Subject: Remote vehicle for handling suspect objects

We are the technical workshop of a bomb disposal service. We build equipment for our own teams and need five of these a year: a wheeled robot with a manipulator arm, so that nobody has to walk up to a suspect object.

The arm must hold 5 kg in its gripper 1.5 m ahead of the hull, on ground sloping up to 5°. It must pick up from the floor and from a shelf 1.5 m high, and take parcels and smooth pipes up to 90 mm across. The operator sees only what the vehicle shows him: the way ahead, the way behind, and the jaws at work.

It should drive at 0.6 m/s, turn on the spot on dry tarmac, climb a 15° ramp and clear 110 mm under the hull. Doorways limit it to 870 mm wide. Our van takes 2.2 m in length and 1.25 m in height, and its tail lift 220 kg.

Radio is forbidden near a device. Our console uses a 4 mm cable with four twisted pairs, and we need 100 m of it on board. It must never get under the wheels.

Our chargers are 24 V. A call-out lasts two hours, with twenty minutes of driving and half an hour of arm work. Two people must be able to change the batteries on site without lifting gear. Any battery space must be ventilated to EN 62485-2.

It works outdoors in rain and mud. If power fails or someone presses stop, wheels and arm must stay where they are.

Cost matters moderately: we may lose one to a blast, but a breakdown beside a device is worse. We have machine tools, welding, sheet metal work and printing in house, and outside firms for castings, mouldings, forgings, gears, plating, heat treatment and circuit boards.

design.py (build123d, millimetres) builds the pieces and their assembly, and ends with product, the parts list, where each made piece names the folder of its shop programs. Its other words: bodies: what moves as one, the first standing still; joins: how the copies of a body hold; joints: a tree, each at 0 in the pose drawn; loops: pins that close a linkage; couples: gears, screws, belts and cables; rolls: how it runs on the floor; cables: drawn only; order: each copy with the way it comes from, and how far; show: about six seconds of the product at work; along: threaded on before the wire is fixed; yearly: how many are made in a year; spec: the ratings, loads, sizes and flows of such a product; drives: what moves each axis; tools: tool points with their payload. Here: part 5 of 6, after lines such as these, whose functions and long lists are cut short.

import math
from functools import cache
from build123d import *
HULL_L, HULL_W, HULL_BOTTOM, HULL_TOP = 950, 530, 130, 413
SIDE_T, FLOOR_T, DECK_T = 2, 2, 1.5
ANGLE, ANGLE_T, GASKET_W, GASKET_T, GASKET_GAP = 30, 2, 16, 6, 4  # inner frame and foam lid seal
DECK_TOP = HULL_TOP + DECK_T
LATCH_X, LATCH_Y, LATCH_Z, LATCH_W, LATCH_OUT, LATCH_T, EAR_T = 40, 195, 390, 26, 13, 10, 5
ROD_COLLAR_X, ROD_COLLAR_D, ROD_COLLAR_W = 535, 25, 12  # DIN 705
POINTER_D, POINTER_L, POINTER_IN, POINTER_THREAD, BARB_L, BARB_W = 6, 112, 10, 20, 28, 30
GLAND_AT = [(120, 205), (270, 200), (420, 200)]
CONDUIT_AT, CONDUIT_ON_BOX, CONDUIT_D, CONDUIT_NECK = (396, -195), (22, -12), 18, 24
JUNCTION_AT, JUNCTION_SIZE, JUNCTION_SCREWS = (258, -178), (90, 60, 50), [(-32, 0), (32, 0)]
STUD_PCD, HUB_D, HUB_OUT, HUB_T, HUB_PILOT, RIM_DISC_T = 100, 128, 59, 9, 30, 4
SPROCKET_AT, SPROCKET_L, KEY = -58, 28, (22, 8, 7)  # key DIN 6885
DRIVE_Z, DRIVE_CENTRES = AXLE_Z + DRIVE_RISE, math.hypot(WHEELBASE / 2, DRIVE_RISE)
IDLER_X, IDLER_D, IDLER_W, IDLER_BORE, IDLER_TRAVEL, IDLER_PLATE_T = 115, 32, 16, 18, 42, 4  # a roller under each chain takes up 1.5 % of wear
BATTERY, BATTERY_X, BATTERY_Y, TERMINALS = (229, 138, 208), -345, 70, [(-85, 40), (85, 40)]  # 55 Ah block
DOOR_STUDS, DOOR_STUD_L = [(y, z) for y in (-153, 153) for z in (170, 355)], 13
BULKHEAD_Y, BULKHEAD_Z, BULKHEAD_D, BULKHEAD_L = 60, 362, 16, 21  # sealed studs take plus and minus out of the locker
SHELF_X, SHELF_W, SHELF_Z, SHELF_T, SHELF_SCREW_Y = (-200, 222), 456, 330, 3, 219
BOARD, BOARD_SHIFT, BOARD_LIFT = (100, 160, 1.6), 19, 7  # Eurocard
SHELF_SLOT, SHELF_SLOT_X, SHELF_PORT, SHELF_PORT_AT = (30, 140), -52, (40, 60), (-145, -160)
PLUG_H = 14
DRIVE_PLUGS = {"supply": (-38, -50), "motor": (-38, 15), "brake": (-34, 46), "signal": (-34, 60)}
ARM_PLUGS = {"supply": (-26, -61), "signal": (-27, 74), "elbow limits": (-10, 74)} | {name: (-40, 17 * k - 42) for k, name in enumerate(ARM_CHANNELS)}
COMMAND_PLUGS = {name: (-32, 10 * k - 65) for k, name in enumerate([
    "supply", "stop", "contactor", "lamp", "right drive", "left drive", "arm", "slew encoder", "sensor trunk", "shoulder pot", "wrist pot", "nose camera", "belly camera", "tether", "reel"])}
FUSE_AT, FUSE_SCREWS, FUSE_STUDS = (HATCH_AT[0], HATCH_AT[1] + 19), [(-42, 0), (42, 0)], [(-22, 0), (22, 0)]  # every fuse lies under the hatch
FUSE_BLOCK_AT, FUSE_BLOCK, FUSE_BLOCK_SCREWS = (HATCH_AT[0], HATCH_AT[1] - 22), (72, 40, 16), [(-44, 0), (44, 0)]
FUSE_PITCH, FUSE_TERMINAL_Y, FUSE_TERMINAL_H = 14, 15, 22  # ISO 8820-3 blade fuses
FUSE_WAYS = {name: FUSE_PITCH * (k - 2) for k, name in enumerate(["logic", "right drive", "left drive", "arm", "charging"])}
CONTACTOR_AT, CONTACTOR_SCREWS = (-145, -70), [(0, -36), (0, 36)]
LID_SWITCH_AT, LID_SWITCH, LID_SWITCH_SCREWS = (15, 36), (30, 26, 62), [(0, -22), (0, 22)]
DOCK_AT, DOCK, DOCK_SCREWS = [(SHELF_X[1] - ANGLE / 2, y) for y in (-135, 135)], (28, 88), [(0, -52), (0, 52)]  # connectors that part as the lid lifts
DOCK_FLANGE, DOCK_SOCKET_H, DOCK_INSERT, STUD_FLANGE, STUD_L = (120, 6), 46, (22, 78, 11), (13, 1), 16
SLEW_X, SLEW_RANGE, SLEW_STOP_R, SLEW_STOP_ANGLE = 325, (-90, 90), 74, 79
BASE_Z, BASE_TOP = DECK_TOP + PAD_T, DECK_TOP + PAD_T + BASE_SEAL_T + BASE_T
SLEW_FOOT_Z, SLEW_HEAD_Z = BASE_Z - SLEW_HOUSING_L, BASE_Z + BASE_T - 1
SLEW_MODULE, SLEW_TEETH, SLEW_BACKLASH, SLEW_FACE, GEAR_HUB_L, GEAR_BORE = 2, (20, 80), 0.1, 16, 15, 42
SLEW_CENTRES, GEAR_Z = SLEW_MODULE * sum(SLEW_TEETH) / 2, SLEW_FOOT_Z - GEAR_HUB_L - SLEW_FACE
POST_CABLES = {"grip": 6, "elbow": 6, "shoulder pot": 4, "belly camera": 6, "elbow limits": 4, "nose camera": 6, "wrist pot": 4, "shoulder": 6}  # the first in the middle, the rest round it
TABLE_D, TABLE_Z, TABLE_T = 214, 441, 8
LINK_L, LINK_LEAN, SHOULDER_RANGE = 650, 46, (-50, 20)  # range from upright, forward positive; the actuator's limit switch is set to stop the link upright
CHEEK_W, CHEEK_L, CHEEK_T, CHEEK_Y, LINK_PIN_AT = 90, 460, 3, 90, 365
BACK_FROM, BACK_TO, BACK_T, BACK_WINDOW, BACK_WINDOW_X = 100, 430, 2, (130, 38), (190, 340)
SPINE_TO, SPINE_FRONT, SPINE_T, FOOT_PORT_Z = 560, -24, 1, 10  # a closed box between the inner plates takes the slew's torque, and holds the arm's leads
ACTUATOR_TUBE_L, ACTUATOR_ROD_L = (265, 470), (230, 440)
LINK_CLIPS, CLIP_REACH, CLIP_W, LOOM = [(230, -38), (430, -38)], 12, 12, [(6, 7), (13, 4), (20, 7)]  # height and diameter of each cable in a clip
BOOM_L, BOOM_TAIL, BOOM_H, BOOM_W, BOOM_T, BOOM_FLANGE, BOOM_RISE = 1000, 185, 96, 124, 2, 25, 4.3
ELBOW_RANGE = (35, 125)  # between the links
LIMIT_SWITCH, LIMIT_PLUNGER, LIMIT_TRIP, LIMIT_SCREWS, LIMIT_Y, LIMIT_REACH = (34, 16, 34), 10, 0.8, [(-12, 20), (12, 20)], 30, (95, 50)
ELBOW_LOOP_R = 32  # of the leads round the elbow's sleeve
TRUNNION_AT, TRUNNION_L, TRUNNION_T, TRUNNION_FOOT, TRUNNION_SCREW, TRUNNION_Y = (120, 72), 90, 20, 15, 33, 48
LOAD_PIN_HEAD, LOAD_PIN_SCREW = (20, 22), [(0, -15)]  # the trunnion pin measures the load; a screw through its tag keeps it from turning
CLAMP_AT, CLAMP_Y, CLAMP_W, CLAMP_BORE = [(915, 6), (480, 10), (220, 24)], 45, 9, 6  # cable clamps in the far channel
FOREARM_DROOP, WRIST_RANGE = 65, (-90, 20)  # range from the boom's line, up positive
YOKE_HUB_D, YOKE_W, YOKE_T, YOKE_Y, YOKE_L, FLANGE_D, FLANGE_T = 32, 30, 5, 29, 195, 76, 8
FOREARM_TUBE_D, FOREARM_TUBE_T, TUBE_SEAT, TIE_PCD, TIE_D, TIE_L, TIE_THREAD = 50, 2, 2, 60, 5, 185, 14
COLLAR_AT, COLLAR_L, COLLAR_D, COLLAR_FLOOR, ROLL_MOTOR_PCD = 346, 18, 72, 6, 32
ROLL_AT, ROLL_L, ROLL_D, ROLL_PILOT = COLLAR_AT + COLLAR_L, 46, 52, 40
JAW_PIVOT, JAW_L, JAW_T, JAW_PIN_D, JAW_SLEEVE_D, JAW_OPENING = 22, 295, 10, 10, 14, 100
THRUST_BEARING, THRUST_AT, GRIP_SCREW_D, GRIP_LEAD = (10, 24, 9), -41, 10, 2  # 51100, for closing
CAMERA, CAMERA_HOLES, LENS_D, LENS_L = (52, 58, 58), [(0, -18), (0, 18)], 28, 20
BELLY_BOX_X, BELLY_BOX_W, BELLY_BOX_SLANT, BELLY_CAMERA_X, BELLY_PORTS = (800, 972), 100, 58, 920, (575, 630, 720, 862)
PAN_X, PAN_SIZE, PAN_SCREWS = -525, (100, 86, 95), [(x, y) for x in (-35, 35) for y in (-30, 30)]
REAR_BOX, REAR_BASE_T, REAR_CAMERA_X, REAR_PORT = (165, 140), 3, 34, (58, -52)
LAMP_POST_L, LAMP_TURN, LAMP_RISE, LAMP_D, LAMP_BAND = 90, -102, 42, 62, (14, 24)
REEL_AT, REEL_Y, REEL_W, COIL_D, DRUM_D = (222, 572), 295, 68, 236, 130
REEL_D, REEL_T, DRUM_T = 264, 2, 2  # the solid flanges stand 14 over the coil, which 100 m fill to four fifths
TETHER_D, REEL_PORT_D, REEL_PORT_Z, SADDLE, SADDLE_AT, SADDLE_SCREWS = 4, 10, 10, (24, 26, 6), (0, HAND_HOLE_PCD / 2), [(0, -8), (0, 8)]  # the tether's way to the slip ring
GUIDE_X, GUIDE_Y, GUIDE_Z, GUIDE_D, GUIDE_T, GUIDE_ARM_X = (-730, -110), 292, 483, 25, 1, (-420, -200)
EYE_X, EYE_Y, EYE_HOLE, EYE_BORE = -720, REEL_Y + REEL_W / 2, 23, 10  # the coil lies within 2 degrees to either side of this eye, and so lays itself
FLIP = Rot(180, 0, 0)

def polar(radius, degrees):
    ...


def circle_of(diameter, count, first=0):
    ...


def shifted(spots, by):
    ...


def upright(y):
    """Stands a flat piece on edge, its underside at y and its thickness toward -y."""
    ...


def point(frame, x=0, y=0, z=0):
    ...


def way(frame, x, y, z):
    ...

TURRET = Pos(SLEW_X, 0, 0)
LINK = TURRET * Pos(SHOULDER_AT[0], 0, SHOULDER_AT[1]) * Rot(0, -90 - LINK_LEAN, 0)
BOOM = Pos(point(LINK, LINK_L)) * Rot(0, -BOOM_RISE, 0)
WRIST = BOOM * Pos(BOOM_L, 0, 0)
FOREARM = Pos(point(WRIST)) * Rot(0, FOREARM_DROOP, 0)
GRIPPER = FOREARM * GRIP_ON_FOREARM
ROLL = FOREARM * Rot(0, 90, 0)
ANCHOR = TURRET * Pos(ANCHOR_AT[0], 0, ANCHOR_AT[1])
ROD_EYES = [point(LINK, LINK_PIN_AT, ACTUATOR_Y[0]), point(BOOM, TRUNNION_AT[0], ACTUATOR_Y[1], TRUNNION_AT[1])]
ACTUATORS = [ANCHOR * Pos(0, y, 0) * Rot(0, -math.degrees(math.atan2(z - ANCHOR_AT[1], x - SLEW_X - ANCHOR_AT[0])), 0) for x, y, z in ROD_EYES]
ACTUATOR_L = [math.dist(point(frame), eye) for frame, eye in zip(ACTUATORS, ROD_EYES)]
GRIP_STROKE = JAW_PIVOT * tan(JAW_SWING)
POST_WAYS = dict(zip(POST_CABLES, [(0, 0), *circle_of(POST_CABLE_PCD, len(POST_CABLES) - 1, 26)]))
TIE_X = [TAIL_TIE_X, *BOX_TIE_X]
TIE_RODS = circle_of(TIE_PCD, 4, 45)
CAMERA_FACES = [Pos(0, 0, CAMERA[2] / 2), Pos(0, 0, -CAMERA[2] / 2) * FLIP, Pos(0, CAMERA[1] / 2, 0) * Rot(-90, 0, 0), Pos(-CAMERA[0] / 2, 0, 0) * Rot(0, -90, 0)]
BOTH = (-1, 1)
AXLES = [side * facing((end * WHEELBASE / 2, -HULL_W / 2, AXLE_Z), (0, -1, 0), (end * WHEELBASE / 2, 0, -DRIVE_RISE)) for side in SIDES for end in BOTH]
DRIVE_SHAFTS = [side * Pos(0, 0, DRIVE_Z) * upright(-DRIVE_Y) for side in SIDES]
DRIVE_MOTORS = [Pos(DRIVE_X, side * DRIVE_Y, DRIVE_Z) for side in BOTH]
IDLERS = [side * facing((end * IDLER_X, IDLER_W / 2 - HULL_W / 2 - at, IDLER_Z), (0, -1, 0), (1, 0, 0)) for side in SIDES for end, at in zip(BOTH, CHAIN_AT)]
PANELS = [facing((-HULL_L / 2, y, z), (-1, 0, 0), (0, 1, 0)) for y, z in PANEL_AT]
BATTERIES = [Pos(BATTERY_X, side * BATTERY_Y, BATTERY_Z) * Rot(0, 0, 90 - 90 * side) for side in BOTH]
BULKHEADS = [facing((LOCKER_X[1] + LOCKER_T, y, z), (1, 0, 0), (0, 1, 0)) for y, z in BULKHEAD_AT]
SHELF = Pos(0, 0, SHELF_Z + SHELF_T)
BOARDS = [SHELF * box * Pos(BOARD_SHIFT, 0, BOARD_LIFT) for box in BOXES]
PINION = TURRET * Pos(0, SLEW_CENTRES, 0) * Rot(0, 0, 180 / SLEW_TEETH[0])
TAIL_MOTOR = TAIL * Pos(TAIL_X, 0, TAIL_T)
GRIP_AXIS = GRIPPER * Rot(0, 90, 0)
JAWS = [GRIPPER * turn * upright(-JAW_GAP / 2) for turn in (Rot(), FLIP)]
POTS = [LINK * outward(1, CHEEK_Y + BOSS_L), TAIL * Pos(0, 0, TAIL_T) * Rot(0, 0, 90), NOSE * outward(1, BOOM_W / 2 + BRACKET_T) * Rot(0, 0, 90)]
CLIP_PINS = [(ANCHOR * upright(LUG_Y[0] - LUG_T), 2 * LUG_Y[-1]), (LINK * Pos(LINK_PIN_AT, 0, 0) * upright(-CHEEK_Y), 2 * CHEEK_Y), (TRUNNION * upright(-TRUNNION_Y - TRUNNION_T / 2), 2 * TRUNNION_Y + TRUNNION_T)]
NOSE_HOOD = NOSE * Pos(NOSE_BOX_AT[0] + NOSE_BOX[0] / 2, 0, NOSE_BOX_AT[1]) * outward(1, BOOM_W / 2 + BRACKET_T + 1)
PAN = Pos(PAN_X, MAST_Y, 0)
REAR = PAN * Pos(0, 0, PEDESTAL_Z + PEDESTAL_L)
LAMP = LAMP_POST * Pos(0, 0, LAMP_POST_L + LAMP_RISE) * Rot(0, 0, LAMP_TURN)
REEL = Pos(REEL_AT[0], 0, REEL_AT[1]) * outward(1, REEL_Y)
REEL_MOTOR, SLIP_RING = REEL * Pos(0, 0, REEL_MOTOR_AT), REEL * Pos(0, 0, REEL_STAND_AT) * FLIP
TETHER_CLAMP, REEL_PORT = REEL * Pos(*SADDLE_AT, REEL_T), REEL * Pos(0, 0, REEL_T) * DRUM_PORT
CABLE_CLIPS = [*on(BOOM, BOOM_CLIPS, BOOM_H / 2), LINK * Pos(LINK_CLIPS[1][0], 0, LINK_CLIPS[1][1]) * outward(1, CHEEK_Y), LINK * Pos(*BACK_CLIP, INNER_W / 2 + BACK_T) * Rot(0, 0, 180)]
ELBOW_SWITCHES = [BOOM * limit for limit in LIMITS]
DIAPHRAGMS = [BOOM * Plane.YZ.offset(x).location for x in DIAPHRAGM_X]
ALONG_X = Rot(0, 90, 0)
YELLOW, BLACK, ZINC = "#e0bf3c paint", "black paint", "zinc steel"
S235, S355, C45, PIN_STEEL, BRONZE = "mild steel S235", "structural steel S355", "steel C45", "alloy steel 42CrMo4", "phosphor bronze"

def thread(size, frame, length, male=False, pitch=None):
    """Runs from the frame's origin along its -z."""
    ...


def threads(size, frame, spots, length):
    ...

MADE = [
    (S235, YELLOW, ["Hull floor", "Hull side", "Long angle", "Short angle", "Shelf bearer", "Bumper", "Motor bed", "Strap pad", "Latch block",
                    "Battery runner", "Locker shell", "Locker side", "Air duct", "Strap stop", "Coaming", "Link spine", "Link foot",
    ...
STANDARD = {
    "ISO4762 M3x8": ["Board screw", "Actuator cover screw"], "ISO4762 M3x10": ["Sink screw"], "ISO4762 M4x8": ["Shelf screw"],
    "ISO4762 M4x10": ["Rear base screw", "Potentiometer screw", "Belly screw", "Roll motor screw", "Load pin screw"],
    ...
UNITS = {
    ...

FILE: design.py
    "nylon cable clamp for 6 mm cable, M4 foot": [("Cable clamp", "black plastic", 2, [thread(4, FLIP, 10)])],
    "nylon cable clip, hinged, for one cable of 6 to 7 mm": [("Cable clip", "white plastic", 3, [])],
    "nylon cable clip, hinged, for three cables": [("Loom clip", "white plastic", 6, [])],
    "nylon cord grip saddle for 4 mm cable": [("Tether clamp", "black plastic", 4, [])],
    "nylon fairlead bush, bore 10, for a 23 hole": [("Guide bush", "white plastic", 5, [])],
    "nylon end plug for 25 mm tube": [("Guide plug", "white plastic", 6, [])],
    "stainless steel cable tie 4 mm": [("Forearm band", "steel", 3, [])],
    "core plug 26": [("Cup plug", YELLOW, 6, [])],
    "large-flange weld stud M5x15": [("Dock stud", "steel", 3, [thread(5, Pos(0, 0, STUD_L), STUD_L - STUD_FLANGE[1], True)])],
    "large-flange weld stud M5x12": [("Door stud", "steel", 3, [thread(5, Pos(0, 0, DOOR_STUD_L), DOOR_STUD_L - STUD_FLANGE[1], True)])],
    "shaft collar DIN 705 A14": [("Rod collar", ZINC, 30, [thread(6, Pos(ROD_COLLAR_D / 2, 0, 0) * ALONG_X, 5.5)])],
    "conduit gland M20 for 18 mm flexible conduit, with sealing washer and locknut": [
        ("Conduit gland", "black plastic", 14, [thread(20, Pos(), 9, True, 1.5)]), ("Conduit nut", "black plastic", 3, [thread(20, FLIP, 6, pitch=1.5)])],
    "grooved pin ISO 8740 12x20": [("Slew stop", "steel", 17, [])],
    "slotted spring pin ISO 8752 6x36": [("Neck pin", "blackened steel", 5, [])],
    "insulated bulkhead stud M8 150 A, gas-tight, with locknut": [
        ("Bulkhead stud", "black plastic", 28, [thread(BULKHEAD_D, Pos(), 9, True, 1.5)]), ("Bulkhead nut", "black plastic", 2, [thread(BULKHEAD_D, FLIP, 5, pitch=1.5)])],
    "locknut KM8 M40x1.5": [("Slew locknut", "steel", 85, [thread(40, FLIP, 9, pitch=1.5)])],
    "gland locknut M16x1.5": [("Gland nut", "grey plastic", 2, [thread(16, FLIP, 5, pitch=1.5)])],
    "sealed lead-acid battery 12 V 55 Ah": [("Battery", "dark grey plastic", 17500, [])],
    "fuse 80 A in a stud holder with insulating caps": [("Main fuse", "black plastic", 90, [])],
    "blade fuse block, five ways, with fuses of 7.5, 40, 40, 30 and 15 A": [("Fuse block", "black plastic", 110, [])],
    "MOSFET IRFP4468 100 V 195 A, TO-247": [("Wheel MOSFET", "black plastic", 6, [])],
    "insulating thermal pad for TO-247": [("Thermal pad", "grey plastic", 0.3, [])],
    "rack and panel connector, floating socket, 40 ways 10 A": [("Dock socket", "grey plastic", 110, [])],
    "rack and panel connector, plug, 40 ways 10 A": [("Dock plug", "grey plastic", 95, [])],
    "contactor 24 V 100 A": [("Contactor", "black plastic", 380, [])],
    "plunger safety switch 24 V 5 A, 8 travel": [("Lid switch", "black plastic", 70, [])],
    "sealed plunger limit switch, normally closed, 8 travel": [("Elbow switch", "black plastic", 40, threads(4, upright(LIMIT_SWITCH[1] / 2) * Rot(0, 180, 0), LIMIT_SCREWS, LIMIT_SWITCH[1]))],
    "emergency stop button 22 mm, latching, 24 V 10 A": [("Stop button", "red plastic", 30, [thread(22, Pos(), 14, True, 1)]), ("Stop contacts", "black plastic", 45, [thread(22, FLIP, 14, pitch=1)])],
    "battery isolator switch 24 V 100 A": [("Isolator key", "red plastic", 30, [thread(22, Pos(), 14, True, 1)]), ("Isolator", "black plastic", 110, [thread(22, FLIP, 14, pitch=1)])],
    "keyed charging socket 24 V 15 A with fuse": [("Charging socket", "black plastic", 20, [thread(22, Pos(), 14, True, 1)]), ("Charging terminals", "black plastic", 45, [thread(22, FLIP, 14, pitch=1)])],
    "sealed die-cast junction box with terminal strip, keyed sockets and conduit entry": [("Junction box", "#ded6b4 paint", 320, threads(5, FLIP, JUNCTION_SCREWS, 10))],
    "CCD video camera 12 V 3 W with 110 degree lens": [("Camera", "black plastic", 220, [t for face in CAMERA_FACES for t in threads(4, face, CAMERA_HOLES, 9)])],
    "infrared LED lamp module 24 V 1 W, nine LEDs": [("Infrared lamp", "#ded2f5 plastic", 12, [])],
    "halogen work lamp 24 V 35 W on an M8 stud": [("Lamp housing", "chrome", 230, [thread(8, Pos(0, 0, 4 - LAMP_RISE), 20, True)]), ("Lamp", "clear", 60, [])],
    "tether cable 4 mm, four twisted pairs and aramid braid, 100 m, coiled": [("Tether", "#e6e2d6 plastic", 2100, [])],
}
pieces = {name: {"folder": name.lower().replace(" ", "_"), "material": material, "finish": finish} for material, finish, names in MADE for name in names}
pieces |= {name: {"bought": size} for size, names in STANDARD.items() for name in names}
pieces |= {name: {"bought": unit, "finish": finish, "grams": grams, "threads": tapped_holes} for unit, parts in UNITS.items() for name, finish, grams, tapped_holes in parts}
NITRILE = ["Lip seal", "Slew seal", "Housing seal", "Post bung", "Floor bung", "Port trim", "Slot trim", "Potentiometer coupling", "Slip ring coupling", "Belly grommet", "Foot grommet", "Rear grommet", "Nose grommet", "Reel grommet"]
for material, names in (("rubber NR", ["Tyre"]), ("rubber NBR", NITRILE), (S235, ["Wrist sprocket", "Dock stud", "Door stud"]), ("glass", ["Lamp"])):
    for name in names:
        pieces[name]["material"] = material
pieces["Wheel nut"]["finish"] = pieces["Wheel bolt"]["finish"] = "blackened steel"
pieces["Pointer"]["threads"] = [thread(POINTER_D, FLIP, POINTER_THREAD, True)]
pieces["Corner rod"]["threads"] = [thread(6, Pos(), 14)]
pieces["Tie rod"]["threads"] = [thread(TIE_D, Pos(), TIE_THREAD, True), thread(TIE_D, Pos(0, 0, -TIE_L) * FLIP, TIE_THREAD, True)]
pieces["Roll housing"]["threads"] = threads(5, Pos(0, 0, ROLL_AT + FLANGE_T), TIE_RODS, FLANGE_T)
pieces["Latch block"]["threads"] = [thread(8, FLIP, LATCH_T)]
pieces["Lamp post"]["threads"] = [thread(8, Pos(0, 0, LAMP_POST_L), 16)]
pieces["Hub"]["threads"] = threads(10, FLIP, circle_of(STUD_PCD, 4, 45), HUB_T)
pieces["Axle"]["threads"] = [thread(20, Pos(0, 0, SPROCKET_AT - 6), 22, True, 1.5)]
pieces["Slew post"]["threads"] = [thread(40, Pos(0, 0, GEAR_Z - 1), 10, True, 1.5)]
pieces["Grip screw"]["threads"] = [thread(GRIP_SCREW_D, Pos(0, 0, 18), 33, True, GRIP_LEAD)]
pieces["Grip nut"]["threads"] = [thread(GRIP_SCREW_D, Pos(10, 0, 0) * ALONG_X, 20, pitch=GRIP_LEAD)]


# Bodies and joins


def some(name, *numbers):
    return [f"{name}-{k}" for k in numbers]


def many(name, count, lot=0):
    """So many copies in a row; lot 1 is the second such row."""
    return some(name, *range(lot * count + 1, (lot + 1) * count + 1))


def one(*names, lot=0):
    return [f"{name}-{lot + 1}" for name in names]


def joined(kind, firsts, seconds):
    return [[a, b, kind] for a in firsts for b in seconds]


def paired(kind, firsts, seconds):
    return [[a, b, kind] for a, b in zip(firsts, seconds)]


WHEELS = ["right rear wheel", "right front wheel", "left front wheel", "left rear wheel"]
bodies = {
    "hull": ["Hull floor-1"],
    **{wheel: one("Axle", "Hub", "Key", "Axle sprocket", "Axle washer", "Axle nut", "Bearing spacer", "Sprocket spacer", "Rim", "Tyre", "Valve", lot=k)
       + many("Axle bearing inner", 2, k) + many("Wheel bolt", 4, k) + many("Wheel nut", 4, k) for k, wheel in enumerate(WHEELS)},
    **{shaft: one("Drive shaft", "Motor sprocket", "Sprocket set screw", lot=k) for k, shaft in enumerate(("right drive", "left drive"))},
    **{f"idler {k + 1}": one("Idler roller", lot=k) for k in range(4)},
    "turret": one("Slew post", "Turntable", "Shoulder sleeve", "Shoulder pin", "Pivot set screw", "Post bung", "Slew gear", "Slew locknut", "Anchor pin", "E-clip", "Potentiometer shaft", "Potentiometer coupling")
    + many("Turret lug", 4) + many("Slew bearing inner", 2) + ["Key-5", "Slew stop-3"],
    "slew pinion": one("Slew motor shaft", "Slew pinion", "Pinion set screw"),
    "lower link": one("Link back", "Link spine", "Link foot", "Foot grommet", "Cross tube", "Elbow sleeve", "Elbow pin", "Link pin", "Potentiometer") + one("Pivot set screw", "Potentiometer shaft", "Potentiometer coupling", "E-clip", lot=1)
    + [copy for name in ("Link cheek", "Inner plate", "Shoulder boss", "Pivot bush", "Potentiometer screw", "Loom clip", "Loom clip screw") for copy in many(name, 2)]
    + many("Cable clip", 2, 1) + many("Cable clip screw", 2, 1) + ["Cable clip nut-3"],
    "shoulder actuator": one("Shoulder actuator", "Actuator cover") + many("Actuator cover screw", 2), "shoulder rod": ["Shoulder rod-1"],
    "elbow actuator": ["Elbow actuator-1"], "elbow rod": ["Elbow rod-1"],
    "boom": one("Near channel", "Far channel", "Belly plate", "Load pin", "Load pin screw", "Tail housing", "Tail motor", "Boom chain", "Chain shoe", "Belly hood", "Nose bracket", "Nose hood", "Nose lid", "Nose grommet", "Cup plug")
    + [copy for name in ("Elbow doubler", "Elbow switch", "Switch block", "Cable clip", "Cable clip screw", "Cable clip nut") for copy in many(name, 2)]
    + [copy for name in ("Boom diaphragm", "Elbow boss", "Trunnion backing", "Trunnion block", "Bearing cup", "Wrist bearing outer", "Shoe screw", "Belly screw", "Bracket screw", "Nose screw", "Camera") for copy in many(name, 2)]
    + [copy for name in ("Trunnion screw", "Tail nut", "Tail screw", "Tail motor screw", "Hood screw", "Switch screw") for copy in many(name, 4)] + many("Boom tie", len(TIE_X)) + many("Belly grommet", 6)
    + many("Cable clamp", 3) + many("Clamp screw", 3) + many("Pivot bush", 2, 1) + many("Potentiometer screw", 2, 1) + some("Potentiometer", 2, 3) + ["E-clip-3"],
    "tail shaft": one("Tail shaft", "Tail sprocket", "Tail set screw"),
    "forearm": one("Wrist shaft", "Yoke hub", "Yoke set screw", "Wrist sprocket", "Yoke flange", "Forearm tube", "Roll collar", "Roll motor", "Roll housing", "Forearm band") + many("Yoke link", 2)
    + many("Tie rod", 4) + many("Tie nut", 4) + many("Roll motor screw", 4) + many("Wrist bearing inner", 2) + many("Arm bearing outer", 2) + one("Potentiometer shaft", "Potentiometer coupling", lot=2),
    "gripper": one("Roll shaft", "Roll output", "Gripper block", "Neck pin", "Gripper cover", "Grip motor", "Thrust cap", "Thrust bearing outer", "Back bearing outer") + many("Arm bearing inner", 2) + ["E-clip-4"]
    + [copy for name in ("Gripper cheek", "Gripper cover screw", "Jaw pin", "Jaw clip") for copy in many(name, 2)] + many("Cheek screw", 6) + many("Grip motor screw", 4),
    "grip screw": one("Grip screw", "Grip output", "Thrust bearing inner", "Back bearing inner"),
    "grip nut": ["Grip nut-1"],
    "upper jaw": one("Jaw", "Jaw sleeve", "Jaw pad", "Pad lining", "Studded block", "Infrared lamp") + many("Pad screw", 2) + many("Studded block screw", 2),
    "lower jaw": one("Jaw", "Jaw sleeve", "Jaw pad", "Pad lining", lot=1) + many("Pad screw", 2, 1),
    "upper block": ["Slide block-1"], "lower block": ["Slide block-2"],
    "reel": one("Reel axle", "Reel drum", "Tether", "Reel output", "Reel set screw", "Reel grommet", "Tether clamp", "Slip ring rotor", "Slip ring coupling")
    + [copy for name in ("Reel flange", "Tether clamp nut", "Tether clamp screw") for copy in many(name, 2)],
    "rear camera": one("Pan shaft", "Camera pedestal", "Pedestal set screw", "Rear base", "Rear grommet", "Rear hood") + many("Rear base screw", 5) + many("Hood screw", 2, 2) + ["Camera-3"],
}
HULL_SIDES, LONG_TUBES, SHORT_TUBES, CHANNELS = many("Hull side", 2), many("Long tube", 2), many("Short tube", 2), one("Near channel", "Far channel")
# Welds are MIG fillets: continuous and leak-tested on the hull's seams, its inner frame, the battery locker and the deck, stitched on the boom. The aluminium reel is TIG welded
# Every screw and bolt that passes through hull or deck is bedded in sealant
joins = [
    *joined("weld", ["Hull floor-1"], HULL_SIDES + many("Short angle", 2) + many("Motor bed", 4) + some("Latch block", 3, 4, 5, 6) + ["Bumper-1"]),
    *joined("weld", ["Hull floor-1"], many("Battery runner", 4) + many("Door stud", 4) + many("Locker side", 2) + one("Strap pad", "Locker shell", "Air duct")),
    *joined("weld", ["Locker shell-1"], many("Locker side", 2) + one("Strap stop", "Air duct")),
    *paired("weld", HULL_SIDES[::-1], many("Long angle", 2)), *paired("weld", HULL_SIDES, many("Latch block", 2)), *joined("weld", HULL_SIDES, many("Shelf bearer", 2)),
    *joined("glue", ["Gasket-1"], many("Long angle", 2) + many("Short angle", 2)),
    *[join for k, angle in enumerate(many("Long angle", 2) + many("Short angle", 2)) for join in joined("weld", [angle], many("Lid seat", 2, k) + one("Corner gusset", lot=k % 2))],
    *joined("weld", ["Hull floor-1"], many("Idler bracket", 4)), *paired("weld", some("Floor rib", 1, 2, 2, 1), many("Idler bracket", 4)), ["Battery strap-1", "Strap rubber-1", "glue"],
    *paired("glue", many("Locker side", 2) + ["Locker shell-1"] * 2 + ["Battery-2"], many("Battery pad", 5)), *joined("glue", ["Locker door-1"], many("Door pad", 2)),
    *[join for k, board in enumerate(many("Drive board", 2)) for join in joined("solder", [board], many("Wheel MOSFET", 4, k))],
    *joined("weld", many("Lid pin", 2) + many("Lifting eye", 3) + many("Dock stud", 4), ["Deck-1"]), *paired("weld", LONG_TUBES + ["Deck rib-1"], many("Lifting eye", 3)),
    *[join for k, tube in enumerate(LONG_TUBES) for join in joined("weld", [tube, "Deck-1"], many("Scupper", 3, k))],
    *joined("weld", ["Long tube-2", "Guide tube-1"], many("Guide arm", 2)), *joined("press", ["Guide tube-1"], many("Guide plug", 2)),
    ["Guide tube-1", "Guide eye-1", "weld"], ["Guide eye-1", "Guide bush-1", "press"],
    *[join for k in range(4) for join in joined("weld", one("Mudguard", lot=k), many("Guard lug", 2, k))],
    ["Pointer-1", "Pointer barb-1", "weld"],
    *paired("weld", many("Axle", 4), many("Hub", 4)), *paired("press", many("Axle housing", 4), many("Lip seal", 4)),
    *[join for k in range(4) for join in joined("press", one("Axle housing", lot=k), many("Axle bearing outer", 2, k))],
    *joined("press", ["Shelf-1"], many("Standoff", 16)),
    *joined("weld", ["Deck-1"], LONG_TUBES + SHORT_TUBES + many("Deck rib", 2) + ["Arm pad-1"]), *joined("weld", LONG_TUBES, SHORT_TUBES + many("Deck rib", 2)),
    *paired("weld", LONG_TUBES + SHORT_TUBES[1:] * 2 + SHORT_TUBES[:1] * 2, many("Latch ear", 6)),
    *joined("weld", ["Short tube-1", "Platform-1"], one("Mast", "Mast stay")), *joined("weld", ["Long tube-2"], one("Lamp post", "Reel stand")),
    ["Deck-1", "Coaming-1", "weld"], ["Hatch-1", "Hatch seal-1", "glue"],
    *joined("press", ["Shelf-1"], many("Cover nut", 8) + many("Switchgear nut", 8) + many("Sink nut", 8)), *paired("press", ["Shelf bearer-1"] * 2 + ["Shelf bearer-2"] * 6, many("Shelf nut", 8)),
    *[join for name in ("Rear axle stay", "Front axle stay") for join in paired("weld", many("Hull side", 2), many(name, 2))], *joined("weld", many("Floor rib", 2), ["Hull floor-1", *many("Motor bed", 4)]),
    *joined("weld", one("Reel axle", "Reel drum"), many("Reel flange", 2)), ["Tether-1", "Reel drum-1", "linked"], *joined("press", ["Slip ring coupling-1"], one("Slip ring rotor", "Reel axle")),
    *joined("press", ["Reel flange-1"], many("Tether clamp nut", 2)),
    *joined("press", ["Arm base-1"], many("Slew stop", 2)), ["Turntable-1", "Slew stop-3", "press"], *joined("press", ["Slew housing-1"], many("Slew bearing outer", 2)),
    ["Slew seal-1", "Slew housing-1", "press"], ["Post bung-1", "Slew post-1", "press"],
    *joined("weld", ["Turntable-1"], ["Slew post-1"] + many("Turret lug", 4)), *joined("weld", ["Shoulder sleeve-1"], many("Turret lug", 4)),
    *joined("weld", many("Link cheek", 2) + many("Inner plate", 2), one("Link back", "Cross tube")), *joined("weld", many("Inner plate", 2), one("Elbow sleeve", "Link spine")),
    *joined("weld", ["Link foot-1"], many("Link cheek", 2) + one("Link spine", "Link back")), ["Link spine-1", "Link back-1", "weld"], ["Link back-1", "Cable clip nut-3", "press"],
    *paired("weld", many("Link cheek", 2), many("Shoulder boss", 2)), *paired("press", many("Shoulder boss", 2) + many("Elbow boss", 2), many("Pivot bush", 4)),
    *paired("press", one("Shoulder pin", "Elbow pin", "Wrist shaft"), many("Potentiometer coupling", 3)), *paired("press", many("Potentiometer coupling", 3), many("Potentiometer shaft", 3)),
    *paired("snap", one("Anchor pin", "Link pin", "Load pin", "Roll shaft") + many("Jaw pin", 2), many("E-clip", 4) + many("Jaw clip", 2)),
    *joined("weld", CHANNELS + ["Belly plate-1"], many("Boom diaphragm", 2)), *paired("weld", some("Boom tie", 2, len(TIE_X)), many("Boom diaphragm", 2)),
    *joined("weld", CHANNELS, many("Boom tie", len(TIE_X)) + ["Belly plate-1"]), *[join for name in ("Elbow boss", "Elbow doubler", "Trunnion backing", "Bearing cup") for join in paired("weld", CHANNELS, many(name, 2))],
    *paired("weld", many("Elbow boss", 2), many("Elbow doubler", 2)), *joined("press", ["Near channel-1"], many("Tail nut", 4) + many("Cable clip nut", 2)),
    *paired("press", many("Bearing cup", 2), many("Wrist bearing outer", 2)), ["Bearing cup-1", "Cup plug-1", "press"],
    *joined("press", ["Roll housing-1"], many("Arm bearing outer", 2)), ["Forearm band-1", "Forearm tube-1", "tie"],
    *joined("press", ["Roll shaft-1"], many("Arm bearing inner", 2)),
    *joined("weld", many("Yoke link", 2), one("Yoke hub", "Yoke flange")), ["Yoke hub-1", "Wrist sprocket-1", "weld"],
    *joined("press", ["Neck pin-1"], one("Gripper block", "Roll shaft")), *paired("press", many("Jaw", 2), many("Jaw sleeve", 2)), *paired("glue", many("Jaw pad", 2), many("Pad lining", 2)),
]

# Joints; each range is measured from the pose as drawn

X, Y, Z = (1, 0, 0), (0, 1, 0), (0, 0, 1)
BACK, NEAR, DOWN = (-1, 0, 0), (0, -1, 0), (0, 0, -1)
ELBOW_DRAWN, WRIST_DRAWN = 90 - LINK_LEAN + BOOM_RISE, -FOREARM_DROOP - BOOM_RISE
SHOULDER_SWING, ELBOW_SWING = [end + LINK_LEAN for end in SHOULDER_RANGE], [end - ELBOW_DRAWN for end in ELBOW_RANGE]


def stroke(which):
    """How far an actuator draws in and runs out over both joints' ranges."""
    links = [LINK * Rot(0, swing, 0) for swing in SHOULDER_SWING]
    eyes = [point(link * Pos(LINK_L, 0, 0) * Rot(0, 180 - angle, 0), TRUNNION_AT[0], 0, TRUNNION_AT[1]) if which else point(link, LINK_PIN_AT) for link in links for angle in ELBOW_RANGE]
    lengths = [math.dist(point(ANCHOR), eye) - ACTUATOR_L[which] for eye in eyes]
    return [math.floor(min(lengths)), math.ceil(max(lengths))]


def joint(name, base, moves, frame, axis, kind="hinge", **more):
    return {"name": name, "type": kind, "on": base, "moves": moves, "at": point(frame), "axis": axis, **more}


joints = [
    *[joint(wheel, "hull", wheel, axle, Y) for wheel, axle in zip(WHEELS, AXLES)],
    *[joint(shaft, "hull", shaft, frame, Y) for shaft, frame in zip(("right drive", "left drive"), DRIVE_SHAFTS)],
    *[joint(f"idler {k + 1}", "hull", f"idler {k + 1}", idler * Pos(0, 0, IDLER_W / 2), Y) for k, idler in enumerate(IDLERS)],
    # The whole slew is free with the link well back; otherwise the controller, which reads the absolute encoder, keeps the actuators off the lamp, and the folded boom off the reel and the vehicle
    joint("slew", "hull", "turret", TURRET * Pos(0, 0, BASE_Z), Z, range=SLEW_RANGE),
    joint("slew pinion", "hull", "slew pinion", PINION * Pos(0, 0, SLEW_FOOT_Z), Z),
    joint("shoulder", "turret", "lower link", LINK, Y, range=SHOULDER_SWING),
    joint("elbow", "lower link", "boom", BOOM, NEAR, range=ELBOW_SWING),
    *[each for k, name in enumerate(("shoulder", "elbow")) for each in (
        joint(f"{name} actuator", "turret", f"{name} actuator", ACTUATORS[k], Y),
        joint(f"{name} rod", f"{name} actuator", f"{name} rod", ACTUATORS[k] * Pos(ACTUATOR_TUBE_L[k], 0, 0), way(ACTUATORS[k], *X), "slide", range=stroke(k)))],
    joint("forearm pitch", "boom", "forearm", WRIST, NEAR, range=[end - WRIST_DRAWN for end in WRIST_RANGE]),
    joint("tail shaft", "boom", "tail shaft", TAIL_MOTOR, NEAR),
    joint("wrist roll", "forearm", "gripper", ROLL * Pos(0, 0, ROLL_AT), way(ROLL, *Z), range=[-180, 180]),
    joint("grip", "gripper", "grip screw", GRIP_AXIS * Pos(0, 0, THRUST_AT), way(GRIPPER, *BACK), range=[0, round(360 * GRIP_STROKE / GRIP_LEAD)]),
    joint("grip nut", "gripper", "grip nut", GRIPPER, way(GRIPPER, *X), "slide"),
    *[joint(jaw, "gripper", jaw, frame * Pos(0, JAW_PIVOT, 0), way(frame, *Z)) for jaw, frame in zip(("upper jaw", "lower jaw"), JAWS)],
    *[joint(f"{name} block", f"{name} jaw", f"{name} block", frame * Pos(0, 0, JAW_T / 2), way(frame, *Y), "slide") for name, frame in zip(("upper", "lower"), JAWS)],
    joint("reel", "hull", "reel", REEL_MOTOR, Y),
    joint("camera pan", "hull", "rear camera", REAR, Z, range=[-170, 170]),
]
loops = [
    *[{"between": [rod, link], "at": eye, "axis": Y} for rod, link, eye in zip(("shoulder rod", "elbow rod"), ("lower link", "boom"), ROD_EYES)],
    *[{"between": [block, "grip nut"], "at": point(frame, z=JAW_T / 2), "axis": Y} for block, frame in zip(("upper block", "lower block"), JAWS)],
]
couples = [
    {"follows": "right drive", "drive": WHEELS[0], "between": ["Motor sprocket-1", "Axle sprocket-1"], "belt": "Drive chain-1"},
    {"follows": WHEELS[1], "drive": "right drive", "between": ["Axle sprocket-2", "Motor sprocket-1"], "belt": "Drive chain-2"},
    {"follows": "left drive", "drive": WHEELS[3], "between": ["Motor sprocket-2", "Axle sprocket-4"], "belt": "Drive chain-4"},
    {"follows": WHEELS[2], "drive": "left drive", "between": ["Axle sprocket-3", "Motor sprocket-2"], "belt": "Drive chain-3"},
    {"follows": "slew pinion", "drive": "slew", "ratio": -SLEW_TEETH[1] / SLEW_TEETH[0], "between": ["Slew pinion-1", "Slew gear-1"]},
    {"follows": "tail shaft", "drive": "forearm pitch", "between": ["Tail sprocket-1", "Wrist sprocket-1"], "belt": "Boom chain-1"},
    {"follows": "grip nut", "drive": "grip", "ratio": GRIP_LEAD / 360, "between": ["Grip nut-1", "Grip screw-1"]},
]
# Slew, shoulder, elbow, grip, pan and reel hold by a self-locking worm or screw
# Shoulder and elbow are rated at the actuators' shortest levers, 87 and 62
drives = [
    {"joint": WHEELS[0], "by": one("Drive motor", "Drive shaft"), "rated": 90, "peak": 120, "speed": 192, "brake": True},
    {"joint": WHEELS[3], "by": one("Drive motor", "Drive shaft", lot=1), "rated": 90, "peak": 120, "speed": 192, "brake": True},
    # The slew's clutch slips at 100 N m, which puts 122 MPa on the tooth roots and 46 on the motor's shaft
    {"joint": "slew", "by": one("Slew motor", "Slew motor shaft"), "rated": 85, "peak": 100, "speed": 15, "brake": True},
    {"joint": "shoulder", "by": one("Shoulder actuator", "Shoulder rod"), "rated": 520, "peak": 600, "speed": 4, "brake": True},
    {"joint": "elbow", "by": one("Elbow actuator", "Elbow rod"), "rated": 370, "peak": 430, "speed": 4, "brake": True, "with": "shoulder"},
    {"joint": "forearm pitch", "by": one("Tail motor", "Tail shaft"), "rated": 100, "peak": 150, "speed": 10, "brake": True},
    {"joint": "wrist roll", "by": one("Roll motor", "Roll output"), "rated": 15, "peak": 22, "speed": 30, "brake": True},
    {"joint": "grip", "by": one("Grip motor", "Grip output"), "rated": 4.5, "peak": 6, "speed": 170, "brake": True},
    {"joint": "camera pan", "by": one("Pan motor", "Pan shaft"), "rated": 8, "peak": 12, "speed": 20, "brake": True},
    # At rest the worm holds and the clutch drags 9 to 15 N on the tether; while the robot backs or turns the motor runs, faster than the tether comes in
    {"joint": "reel", "by": one("Reel motor", "Reel output"), "rated": 1, "peak": 1, "speed": 660, "brake": True},
]

# Cables

PALE, DARK, RED, GREY = "#ece6cf plastic", "black rubber", "red plastic", "grey plastic"
RIGHT_BOARD, LEFT_BOARD, COMMAND_BOARD, ARM_BOARD = BOARDS
LANE_Z, UNDER_BEARER = SHELF_Z - 20, SHELF_Z - ANGLE - 14
PLUS_POLE, PLUS_LINK, MINUS_POLE, MINUS_LINK = [point(battery, *TERMINALS[k], BATTERY[2] + 8) for battery, ends in zip(BATTERIES[::-1], ((1, 0), (0, 1))) for k in ends]
FUSE_IN, FUSE_OUT = [point(SHELF, *stud, 32) for stud in shifted(FUSE_STUDS, FUSE_AT)]
FEEDS, FUSED = [{name: point(SHELF, FUSE_BLOCK_AT[0] + x, FUSE_BLOCK_AT[1] + side * FUSE_TERMINAL_Y, FUSE_TERMINAL_H) for name, x in FUSE_WAYS.items()} for side in (1, -1)]
MINUS_STUD, PLUS_STUD = [point(bulkhead, z=BULKHEAD_L) for bulkhead in BULKHEADS]
CONTACTOR_IN, CONTACTOR_OUT = [point(SHELF, CONTACTOR_AT[0], CONTACTOR_AT[1] + y, 58) for y in (15, -15)]
DOCK_LEADS = [["sensor trunk", "pan", "roll", "tail", "shoulder pot", "wrist pot", "nose camera", "grip", "elbow limits"],
              ["belly camera", "shoulder", "elbow", "slew encoder", "slew", "lamp", "reel", "tether"]]
DOCK_WAYS = {name: (x + DOCK[0] / 2, y + 9 * (k - 4)) for (x, y), names in zip(DOCK_AT, DOCK_LEADS) for k, name in enumerate(names)}


def along(body, frame, *spots):
    return [(body, Vector(point(frame, *spot))) for spot in spots]


def hull(*spots):
    return along("hull", Pos(), *spots)

def cable(diameter, finish, *runs):
    """Each point's direction halves the turn between its two neighbours."""
    bodies_passed, spots = zip(*(stop for run in runs for stop in run))
    legs = [(b - a).normalized() for a, b in zip(spots, spots[1:])]
    ways = [(a + b).normalized() for a, b in zip(legs[:1] + legs, legs + legs[-1:])]
    return {"d": diameter, "finish": finish, "through": [[body, tuple(spot), tuple(heading)] for body, spot, heading in zip(bodies_passed, spots, ways)]}


def to_plug(board, plug, pole=(0, 0)):
    """Up through the slot beside a board, and over onto its plug."""
    x, y = plug[0] + pole[0], plug[1] + pole[1]
    slot, lane = SHELF_SLOT_X - BOARD_SHIFT - 7, max(-62, min(62, y))
    return along("hull", board, (slot, lane, -6), (slot, lane, 18), (slot + 8, lane, 36), ((slot + x) / 2, (lane + y) / 2, 43), (x - 8, y, 37), (x, y, 20), (x, y, PLUG_H))


def lane_to(board, plug, side, pole=(0, 0), drop=0):
    """Comes along under the shelf, from beyond the slot (-1) or from under the board (1)."""
    climb = to_plug(board, plug, pole)
    (x, y, _), (dx, dy, _) = climb[0][1], way(board, side, 0, 0)
    return hull((x + 28 * dx, y + 28 * dy, LANE_Z - drop), (x + 8 * dx, y + 8 * dy, LANE_Z + 8)) + climb


def through_port(dx, dy):
    x, y = SHELF_PORT_AT[0] + dx, SHELF_PORT_AT[1] + dy
    return hull((x, y, SHELF_Z + 14), (x, y, SHELF_Z - 4))


def past_contactor(z):
    """Between contactor and board cover, where the leads lie one above the other."""
    return hull((-110, -14, z), (-111, -32, z), (-111, -96, z), (-112, -112, z))


def from_fuse(name, z):
    x, y, top = FUSED[name]
    return hull(FUSED[name], (x + (-111 - x) / 3, y - 10, max(top + 2, z))) + past_contactor(z)


def through_deck(spot, top, dx=0, dy=0):
    return hull(*[(spot[0] + dx, spot[1] + dy, z) for z in (*top, HULL_TOP - 25)])


def to_dock(name):
    x, y = DOCK_WAYS[name]
    return hull((x + 22, y, HULL_TOP - 21), (x, y, HULL_TOP - 20))


def from_dock(name):
    """Out of the socket, and round under the front bearer."""
    x, y = DOCK_WAYS[name]
    return hull((x, y, SHELF_Z + 28), (x + 8, y, SHELF_Z + 27), (x + 24, y, SHELF_Z + 8), (x + 24, y, UNDER_BEARER + 20), (x + 2, y, UNDER_BEARER))


def through_post(name):
    """Down the hollow post, out under the gear, and up to the lid's plug."""
    (x, y), (dock_x, dock_y) = POST_WAYS[name], DOCK_WAYS[name]
    return (along("turret", TURRET, (x, y, TABLE_Z + 12), (x, y, TABLE_Z), (x, y, GEAR_Z)) + along("hull", TURRET, (x, y, GEAR_Z - 16), (x - 15, y + dock_y / 5, UNDER_BEARER - 14))
            + hull((dock_x + 46, 0.9 * dock_y, UNDER_BEARER + 4), (dock_x + 42, dock_y, HULL_TOP - 44)) + to_dock(name))


def from_junction(name, turn):
    x, y = polar(3.8, turn)
    return hull(*[(a + x * side, b + y, c + x * (1 - abs(side))) for (a, b, c), side in zip(CONDUIT, (-1, -1, -1, 0, 0, 1, 1, 1))]) + through_deck(CONDUIT_AT, [], x, y) + hull((350, DOCK_WAYS[name][1] - 15, 368)) + to_dock(name)


def over_shoulder(k):
    """Through the clips of the near cheek, round the shoulder boss, and in a loop for the slew into the back of the junction box."""
    y, back = -CHEEK_Y - LOOM[k][0], JUNCTION_AT[0] - JUNCTION_SIZE[0] / 2
    clipped = [(x + end * CLIP_W, y, z - CLIP_REACH) for x, z in LINK_CLIPS[::-1] for end in (1, -1)]
    return (along("lower link", LINK, *clipped, (70, y - 6, -54)) + along("turret", TURRET, (90, y - 12, 552), (101, y - 14, 500))
            + hull((432, y - 42, 474), (385, y - 56, 464), (320, y - 36, 468), (240, y - 16, 476), (165, y - 12, 480), (150 + 7 * k, -150, 474), (180, -160, 464 - 3 * k), (back, -158 - 6 * k, 452)))


def through_diaphragm(k, turn):
    """Rearward through its grommet."""
    return along("boom", DIAPHRAGMS[k], *[(*polar(4.5, turn), x) for x in (12, 0, -10)])


def round_elbow(y):
    """In a loose turn behind the elbow's sleeve, which slackens as the elbow opens, and into the link's spine."""
    x, z = polar(ELBOW_LOOP_R, 45)
    return along("boom", BOOM, (0, y, ELBOW_LOOP_R)) + along("lower link", LINK, (LINK_L + x, y, z), (LINK_L, y, ELBOW_LOOP_R), (560, y, 26), (460, y, 30))


def through_elbow(y, z):
    """From the far channel over the switch block, and in between the inner plates."""
    return along("boom", BOOM, (165, CLAMP_Y, z), (105, CLAMP_Y, z), (66, y + 10, z)) + round_elbow(y)


def clamped(*which):
    return along("boom", BOOM, *[(CLAMP_AT[k][0] + end * CLAMP_W, CLAMP_Y, CLAMP_AT[k][1]) for k in which for end in (1, -1)])


def through_spine(turn):
    """Down the spine, out by its grommet, and in a short bow behind the shoulder, which gives that its slack."""
    y, z = polar(4.5, turn)
    return (along("lower link", LINK, (LINK_PIN_AT, 2 * y, 26 + z), (160, y, FOOT_PORT_Z + z), *[(BACK_FROM + x, y, FOOT_PORT_Z + z) for x in (6, -8)], (72, y, 30 + z))
            + along("turret", LINK, (64, y, 74 + z), (32 - z, y, 84), (8 - z, y, 60)))


CONDUIT_FROM = shifted([CONDUIT_ON_BOX], JUNCTION_AT)[0]
CONDUIT = [(*CONDUIT_FROM, DECK_TOP + JUNCTION_SIZE[2]), (*CONDUIT_FROM, 484), (305, -191, 528), (343, -193, 564), (374, -194, 559), (*CONDUIT_AT, 520), (*CONDUIT_AT, 460), (*CONDUIT_AT, DECK_TOP + 5)]
SUPPLY_POLES, ARM_POLES = [(0, 5), (0, -5)], [(5, 0), (-5, 0)]
# Rails: 24 V from two 55 Ah batteries, 80 A fuse, isolator. Logic 24 V 4 A ahead of the contactor, and from it 12 V 1 A and 5 V 1 A on the command board.
# Every fuse lies under the hatch: main 80 A, logic 7.5 A, charging 15 A, and behind the contactor (24 V 75 A) 40 A for each drive board and 30 A for the arm board.
# Stop button and lid switch lie in series, and feed the contactor's coil, the reel motor, the wheels' brakes and their gate drivers.
# Drive boards, one a side: wheel motor 24 A on a four-quadrant bridge, limited to 34 A in driving and in braking; its brake 0.5 A and encoder share the brake plug.
# Arm board, a relay, a current-limited chopper and a self-resetting fuse each: slew 4 A, shoulder and elbow 6.5 A, tail 2 A with brake, roll 1.2 A with brake, grip 1.2 A with the infrared lamp, pan 0.6 A.
# The two elbow switches go to the arm board, where they stop each actuator in the direction that would drive the elbow further.
# Command board: tether, stop button, contactor coil, lamp 1.5 A, reel motor 1.5 A, three cameras, three potentiometers, four encoders, load pin, tilt sensor, and a signal lead to each motor board.
# On it, plugs of one pin count and unlike pins differ in pitch: cameras 2.0, stop and lamp 3.96, the other signal plugs 2.54.
# The junction box passes on tail, roll and pan motors, and gathers rear camera, elbow potentiometer, load pin and roll encoder into the sensor trunk.
# Clock and data of the two absolute encoders are RS-422, each on a twisted pair, and screened from the motor wires.
# Every lead of lid and arm ends at one of the lid's two plugs, and goes on from the socket on the shelf.
# Loops are tied only at their ends; the points between show how they hang and are given to the nearest body
cables = [
    # Supply
    cable(8, RED, hull(MINUS_LINK, (-430, -80, 369), (-430, 0, 370), (-430, 80, 369), PLUS_LINK)),
    # A bight in each of these lets its battery slide out through the door
    *[cable(8, finish, hull(pole, *[(x, side * y, 367) for x, y in ((-285, 116), (-360, 114), (-392, 87), (-360, BULKHEAD_Y))], point(bulkhead, z=-BULKHEAD_L)))
      for finish, pole, side, bulkhead in zip((DARK, RED), (MINUS_POLE, PLUS_POLE), BOTH, BULKHEADS)],
    cable(8, RED, hull(PLUS_STUD, (-170, 60, 368), (-135, 59, 374), FUSE_IN)),
    cable(8, RED, hull(FUSE_OUT, (-84, 68, 377), (-140, 70, 384), (-185, 92, 382), (-220, 160, 370), (-370, 178, 345)), along("hull", PANELS[1], (-9, 0, -FLOOR_T - 44))),
    cable(8, RED, along("hull", PANELS[1], (9, 0, -FLOOR_T - 44)), hull((-380, 200, 350), (-300, 180, 386), (-230, 105, 394), (-190, 0, 398), (-165, -45, 402), CONTACTOR_IN)),
    cable(8, RED, hull(FUSE_OUT, (-66, 46, 369), FEEDS["charging"])),
    cable(8, RED, hull(CONTACTOR_IN, (-147, -25, 398), (-148, 14, 378), (-136, 31, 365), FEEDS["logic"])),
    cable(8, RED, hull(CONTACTOR_OUT, (-166, -82, 400), (-184, -48, 381), (-172, 12, 358), (-146, 41, 364), (-112, 41, 367), FEEDS["left drive"])),
    cable(4, RED, from_fuse("charging", 375), hull((-140, -132, 386), (-215, -152, 380), (-300, -162, 350), (-380, -175, 298)), along("hull", PANELS[2], (9, 0, -FLOOR_T - 44))),
    cable(4, DARK, along("hull", PANELS[2], (-9, 0, -FLOOR_T - 44)), hull((-350, -190, 295), (-250, -168, 345), (-203, -132, 358), (-196, -80, 360), MINUS_STUD)),
    *[cable(6, (RED, DARK)[k], (from_fuse(name, z) + hull((-126, -146, z + 6)), hull(MINUS_STUD, (-192, -76, 366), (-184, -125, 370), (-166, -150, 366)))[k],
            through_port(dx, dy), hull(*lane), lane_to(board, plug, side, poles[k], 6 * k))
      for k, dx in enumerate((8, -8))
      for name, z, dy, lane, board, plug, side, poles in (("right drive", 348, 0, [], RIGHT_BOARD, DRIVE_PLUGS["supply"], -1, SUPPLY_POLES),
                                                          ("left drive", 356, 10, [(-140 + dx, -120, LANE_Z), (-140 + dx, 100, LANE_Z)], LEFT_BOARD, DRIVE_PLUGS["supply"], 1, SUPPLY_POLES),
                                                          ("arm", 364, 20, [(-125 + dx, -110, LANE_Z - 6), (-80, 5 - dx, LANE_Z - 6)], ARM_BOARD, ARM_PLUGS["supply"], -1, ARM_POLES))],
    *[cable(diameter, finish, start, through_port(dx, -18), hull((-120, -190, LANE_Z), (-20, -190, LANE_Z)), lane_to(COMMAND_BOARD, COMMAND_PLUGS[plug], -1, pole)) for diameter, finish, start, dx, plug, pole in (
        (3, RED, from_fuse("logic", 370) + hull((-130, -166, 366)), 12, "supply", (-2, 0)),
        (3, DARK, hull(MINUS_STUD, (-198, -80, 368), (-195, -140, 366), (-175, -172, 364)), -12, "supply", (2, 0)),
        (4, GREY, along("hull", PANELS[0], (0, 0, -FLOOR_T - 44)) + hull((-380, -190, 340), (-220, -185, 368), (-165, -180, 368)), -6, "stop", (-2.5, 0)),
        (4, GREY, along("hull", SHELF * Pos(*LID_SWITCH_AT, 0), (-LID_SWITCH[0] / 2, 0, 14), (-26, -6, 14)) + hull((-32, -2, 343), (-55, -9, 341), (-98, -9, 341)) + past_contactor(341)[1:] + hull((-118, -160, 350), (-130, -174, 356)), 6, "stop", (2.5, 0)),
        (4, GREY, along("hull", SHELF * Pos(*CONTACTOR_AT, 0), (18, -27, 30)) + hull((-128, -130, 368), (-140, -168, 364)), 0, "contactor", (0, 0)))],
    # Wheel motors and signal leads
    *[cable(diameter, finish, along("hull", motor, (145, dy, 12), (115, dy, 20), (80, dy, 58), (20, dy, LANE_Z - DRIVE_Z - 4)), lane_to(board, DRIVE_PLUGS[plug], 1, pole))
      for motor, board in zip(DRIVE_MOTORS, BOARDS) for diameter, finish, dy, plug, pole in ((6, RED, 0, "motor", SUPPLY_POLES[0]), (6, DARK, -10, "motor", SUPPLY_POLES[1]), (5, GREY, 12, "brake", (0, 0)))],
    *[cable(5, GREY, lane_to(COMMAND_BOARD, COMMAND_PLUGS[name], -1)[::-1], hull(*lane), lane_to(board, plug, side)) for name, lane, board, plug, side in (
        ("right drive", [], RIGHT_BOARD, DRIVE_PLUGS["signal"], 1), ("left drive", [(-10, -80, LANE_Z + 6), (-10, 130, LANE_Z + 6)], LEFT_BOARD, DRIVE_PLUGS["signal"], 1),
        ("arm", [(0, -70, LANE_Z + 10), (0, 140, LANE_Z + 10)], ARM_BOARD, ARM_PLUGS["signal"], -1))],
    # From the sockets to the boards
    *[cable(POST_CABLES.get(name, 5), GREY, from_dock(name), hull((190, DOCK_WAYS[name][1], UNDER_BEARER + 2), (125, point(board, *plugs[name])[1], LANE_Z - 8)), lane_to(board, plugs[name], 1))
      for board, plugs in ((ARM_BOARD, ARM_PLUGS), (COMMAND_BOARD, COMMAND_PLUGS)) for name in DOCK_WAYS if name in plugs],
    # Under the lid
    *[cable(5, GREY, along("hull", TURRET * Pos(6, SLEW_CENTRES, SLEW_FOOT_Z + 27), (-22, y, 0), (-42, y - 4, 0)), hull((272, DOCK_WAYS[name][1] + 22, 380)), to_dock(name)) for name, y in (("slew encoder", 113), ("slew", 120))],
    *[cable(5, PALE, from_junction(name, 90 * k)) for k, name in enumerate(DOCK_LEADS[0][:4])],
    cable(CONDUIT_D, DARK, hull(*CONDUIT)),  # their conduit
    # Through the post
    *[cable(6, DARK, along(f"{name} actuator", ACTUATORS[k], (55, 0, -55), (25, 0, -55)), along("turret", TURRET, (178, y - 15 * (1 - k), 570), (160, y, 505), (90, y, 476), (30, y, 476)), through_post(name))
      for k, (name, y) in enumerate((("shoulder", -8), ("elbow", 6)))],
    cable(4, PALE, along("lower link", POTS[0], (0, 0, 18), (0, 0, 32), (20, 15, 40), (40, 50, 20)), along("turret", TURRET, (-48, 85, 462), (-45, 40, 466), (-18, 16, 468)), through_post("shoulder pot")),
    cable(4, PALE, along("boom", POTS[2], (0, 0, 18), (0, 0, 30)), along("boom", BOOM, (975, 105, 25), (950, 70, 55), (900, 42, 53), (878, 26, 46), (858, 8, 14)), through_diaphragm(0, 90),
          along("boom", BOOM, (740, 16, -2), (600, 32, -22), (420, 8, -14)), through_diaphragm(1, 270), along("boom", BOOM, (270, 40, -6)),
          through_elbow(8, 17), through_spine(0), through_post("wrist pot")),
    cable(6, PALE, along("boom", NOSE_HOOD, (0, -29, 30), (-20, -37, 30), (-55, -38, 30)), along("boom", BOOM, (1030, 70, 52), (980, 50, 56), (910, 26, 56), (880, 6, 32), (860, -3, 7)),
          through_diaphragm(0, 180), along("boom", BOOM, (660, 0, -8)),
          along("boom", BOOM, (BELLY_PORTS[1], 0, -35), (BELLY_PORTS[1], 0, -70), (668, 0, -180), (665, 0, -238), (616, 0, -225), (586, 0, -160), (BELLY_PORTS[0], 0, -70), (BELLY_PORTS[0] - 2, 0, -40), (545, 4, -12), (440, 4, 6)),
          through_diaphragm(1, 90), along("boom", BOOM, (275, 34, 19)), clamped(2), through_elbow(16, 31), through_spine(90), through_post("nose camera")),
    cable(6, DARK, along("gripper", GRIPPER, (-125, 0, -4), (-145, 0, -3)), along("forearm", FOREARM, (335, 56, 48), (260, 90, 20), (185, 56, 22), (110, 12, 36)),
          along("boom", BOOM, (1052, 10, -5), (1035, 10, 42), (980, 14, 42), (945, 38, 14)), clamped(0), along("boom", BOOM, (888, 40, 5), (858, 11, 1)),
          through_diaphragm(0, 0), along("boom", BOOM, (720, CLAMP_Y, -4)), clamped(1),
          through_diaphragm(1, 0), along("boom", BOOM, (270, 40, 5), (215, CLAMP_Y, 8)), through_elbow(0, 23), through_spine(270), through_post("grip")),
    cable(4, GREY, along("boom", ELBOW_SWITCHES[1], (LIMIT_SWITCH[0] / 2, 0, 32), (30, 0, 32)), along("boom", BOOM, (-40, 44, 34), (40, 50, 34), (75, 38, 36)), along("boom", ELBOW_SWITCHES[0], (-30, 2, 38), (-LIMIT_SWITCH[0] / 2, 2, 38))),
    cable(4, GREY, along("boom", ELBOW_SWITCHES[0], (-LIMIT_SWITCH[0] / 2, -3, 28), (-30, -4, 27)), along("boom", BOOM, (66, 21, 8)), round_elbow(21),
          through_spine(180), through_post("elbow limits")),
    # The belly camera's lead hangs in a bight from the boom to the link's far cheek, long enough for the open elbow.
    # From the clip on the link's back it loops to the post within 205 of the slew axis, and the reel's slip ring stands at 222
    cable(6, PALE, along("boom", BOOM, (BELLY_CAMERA_X - CAMERA[1] / 2, 8, -82), (878, 6, -80), (BELLY_PORTS[3], 0, -50), (856, 0, -16)), through_diaphragm(0, 270),
          along("boom", BOOM, (750, -8, -24), (BELLY_PORTS[2], 0, -50), (690, 30, -115)),
          along("lower link", LINK, (101, 104, -331), (77, 112, -198), (60, 150, -90), (75, 160, -10), (150, 150, 5), (260, 120, -30), (370, 100, -48)),
          along("lower link", CABLE_CLIPS[2], *[(end * CLIP_W, CLIP_REACH, LOOM[0][0]) for end in BOTH]), along("lower link", LINK, (490, 98, -42), (522, 84, -5), (505, 55, 42), (465, 34, 54), (380, -30, 49), (310, -68, 48)),
          along("lower link", CABLE_CLIPS[3], *[(end * CLIP_W, CLIP_REACH, LOOM[0][0]) for end in BOTH]), along("lower link", LINK, (238, -70, 54), (208, -70, 84)),
          along("turret", LINK, (165, -70, 125), (118, -62, 140), (80, -45, 116), (30, -20, 78), (4, -10, 58)), through_post("belly camera")),
    # The tether's inner end goes into the drum, under its clamp and along the hollow axle to the slip ring, and its outer end leaves by the eye
    cable(TETHER_D, PALE, along("reel", REEL_PORT, (0, 0, -TETHER_D), (0, 0, DRUM_T + 5)), along("reel", REEL, (-46, 14, 10), (-36, 36, 5)),
          along("reel", TETHER_CLAMP, *[(x, 0, TETHER_D / 2) for x in (-20, -12, 12, 20)]), along("reel", REEL, (40, 30, 14), (38, 8, 34), (22, 0, 42), (8, 0, 36), (0, 0, 22), (0, 0, 0)), along("reel", SLIP_RING, (0, 0, -11))),
    cable(TETHER_D, PALE, hull((REEL_AT[0], EYE_Y, REEL_AT[1] - COIL_D / 2), *[(EYE_X + x, EYE_Y, GUIDE_Z + (TETHER_D - EYE_BORE) / 2) for x in (30, -4)])),
    # Through the glands
    cable(5, PALE, along("hull", SLIP_RING, (0, 0, 30), (0, 0, 40)), hull((195, 192, 560), (140, 202, 515)), through_deck(GLAND_AT[0], [DECK_TOP + 50, DECK_TOP + 25]),
          hull((140, 214, 370), (215, 212, 378), (254, 192, 388)), to_dock("tether")),
    cable(5, PALE, along("hull", REEL_MOTOR, (10, 82, 5), (6, 80, -14)), hull((256, 208, 488)), through_deck(GLAND_AT[1], [DECK_TOP + 45, DECK_TOP + 25]), hull((270, 184, 370), (262, 166, 380)), to_dock("reel")),
    cable(5, PALE, along("hull", LAMP, (-20, 0, 5 - LAMP_D / 2), (-26, 0, -50)), hull((446, 272, 500), (432, 235, 492)), through_deck(GLAND_AT[2], [DECK_TOP + 45, DECK_TOP + 25]),
          hull((400, 185, SHELF_Z + 10), (310, 160, SHELF_Z + 5), (268, 153, 366)), to_dock("lamp")),
    cable(3, PALE, along("gripper", GRIPPER, (-125, -6, -4), (-140, -8, 4), (-138, -10, 26), (-110, -10, 29), (-30, -10, 32), (10, -8, 46)), along("upper jaw", JAWS[0], (70, 46, -6), (104, 42, -6), (112, 39, JAW_T))),
    # To the junction box
    cable(7, PALE, along("boom", TAIL_MOTOR, (0, -56, 22), (15, -80, 26)), along("boom", BOOM, (-20, -128, -112), (-2, -130, -180), (-34, -128, -285)),
          along("lower link", LINK, (410, -120, 262), (395, -114, 205), (440, -108, 140), (500, -104, 95), (520, -100, 35), (500, -98, -28)), over_shoulder(0)),
    # The load pin's wires go on in the lead of the elbow's potentiometer
    cable(3, PALE, along("boom", CLIP_PINS[2][0], (0, 0, LOAD_PIN_HEAD[1]), (-3, -2, LOAD_PIN_HEAD[1] + 12)), along("boom", BOOM, (88, -104, 44), (30, -116, 12)), along("boom", POTS[1], (2, -4, 24), (2, -3, 18))),
    cable(4, PALE, along("boom", POTS[1], (0, 0, 18), (0, 0, 30)), along("boom", BOOM, (5, -128, -30), (14, -122, -110), (50, -118, -190)),
          along("lower link", LINK, (428, -116, 152), (400, -114, 110), (440, -112, 60), (490, -108, 10), (482, -106, -34)), over_shoulder(1)),
    cable(7, PALE, along("forearm", ROLL, (0, 0, COLLAR_AT + TUBE_SEAT - 176), (0, 0, 150)), along("forearm", FOREARM, (120, -4, 22), (70, -14, 40)),
          along("boom", BOOM, (1072, -22, -5), (1068, -42, 40), (1052, -70, 22), (1029, -72, -35), (963, -72, -62), (898, -72, -39), (884, -72, 13), (882, -64, 54)),
          *[along("boom", clip, *[(end * CLIP_W, CLIP_REACH, LOOM[0][0]) for end in (1, 0, -1)]) for clip in CABLE_CLIPS[1::-1]],
          along("boom", BOOM, (320, -50, 55), (285, -70, 46), (205, -72, -12), (150, -100, -90)),
          along("lower link", LINK, (405, -122, 47), (363, -126, 135), (378, -128, 212), (451, -126, 212), (509, -120, 127), (526, -114, 42), (506, -112, -30)), over_shoulder(2)),
    cable(7, PALE, along("rear camera", REAR, (8, -8, 32), (-14, -14, 32), (-20, -38, 30), (8, -52, 32), (42, -52, 28), (*REAR_PORT, 1), (72, -55, -24)),
          hull((-390, 10, 742), (-305, 0, 735), (-268, 0, 639), (-305, -15, 540), (-365, -55, 470), (-395, -100, 452), (-340, -130, 440), (-200, -157, 450), (0, -205, 432), (170, -198, 450), (213, -195, 446))),
    cable(7, PALE, along("hull", PAN, (-20, -PAN_SIZE[1] / 2, 605), (-24, -62, 600)), hull((-570, -10, 560), (-579, -20, 500), (-550, -55, 460), (-470, -88, 450), (-387, -93, 452), (-180, -120, 450), (170, -180, 450), (213, -182, 446))),
]

# Order of assembly


def put(copies, come=None, travel=40, frame=Pos()):
    """They come from that way of the frame."""
    copies = [copies] if isinstance(copies, str) else copies
    return {"put": copies, "from": way(frame, *come), "travel": travel} if come else {"put": copies}


def led(copies, *moves):
    """Several straight moves, listed from its place outward."""
    return {"put": [copies] if isinstance(copies, str) else copies, "path": list(moves)}


def each(copies, frames, come, travel=40):
    return [put(copy, come, travel, frame) for copy, frame in zip(copies, frames)]


def group(name, *steps):
    return {"group": name, "steps": list(steps)}


def wound(*copies):
    # The tether is wound on; a chain is laid round its sprockets and closed by a link
    return {"put": list(copies), "in_place": "wound"}


def rings(name, number):
    return [f"{name} outer-{number}", f"{name} inner-{number}"]
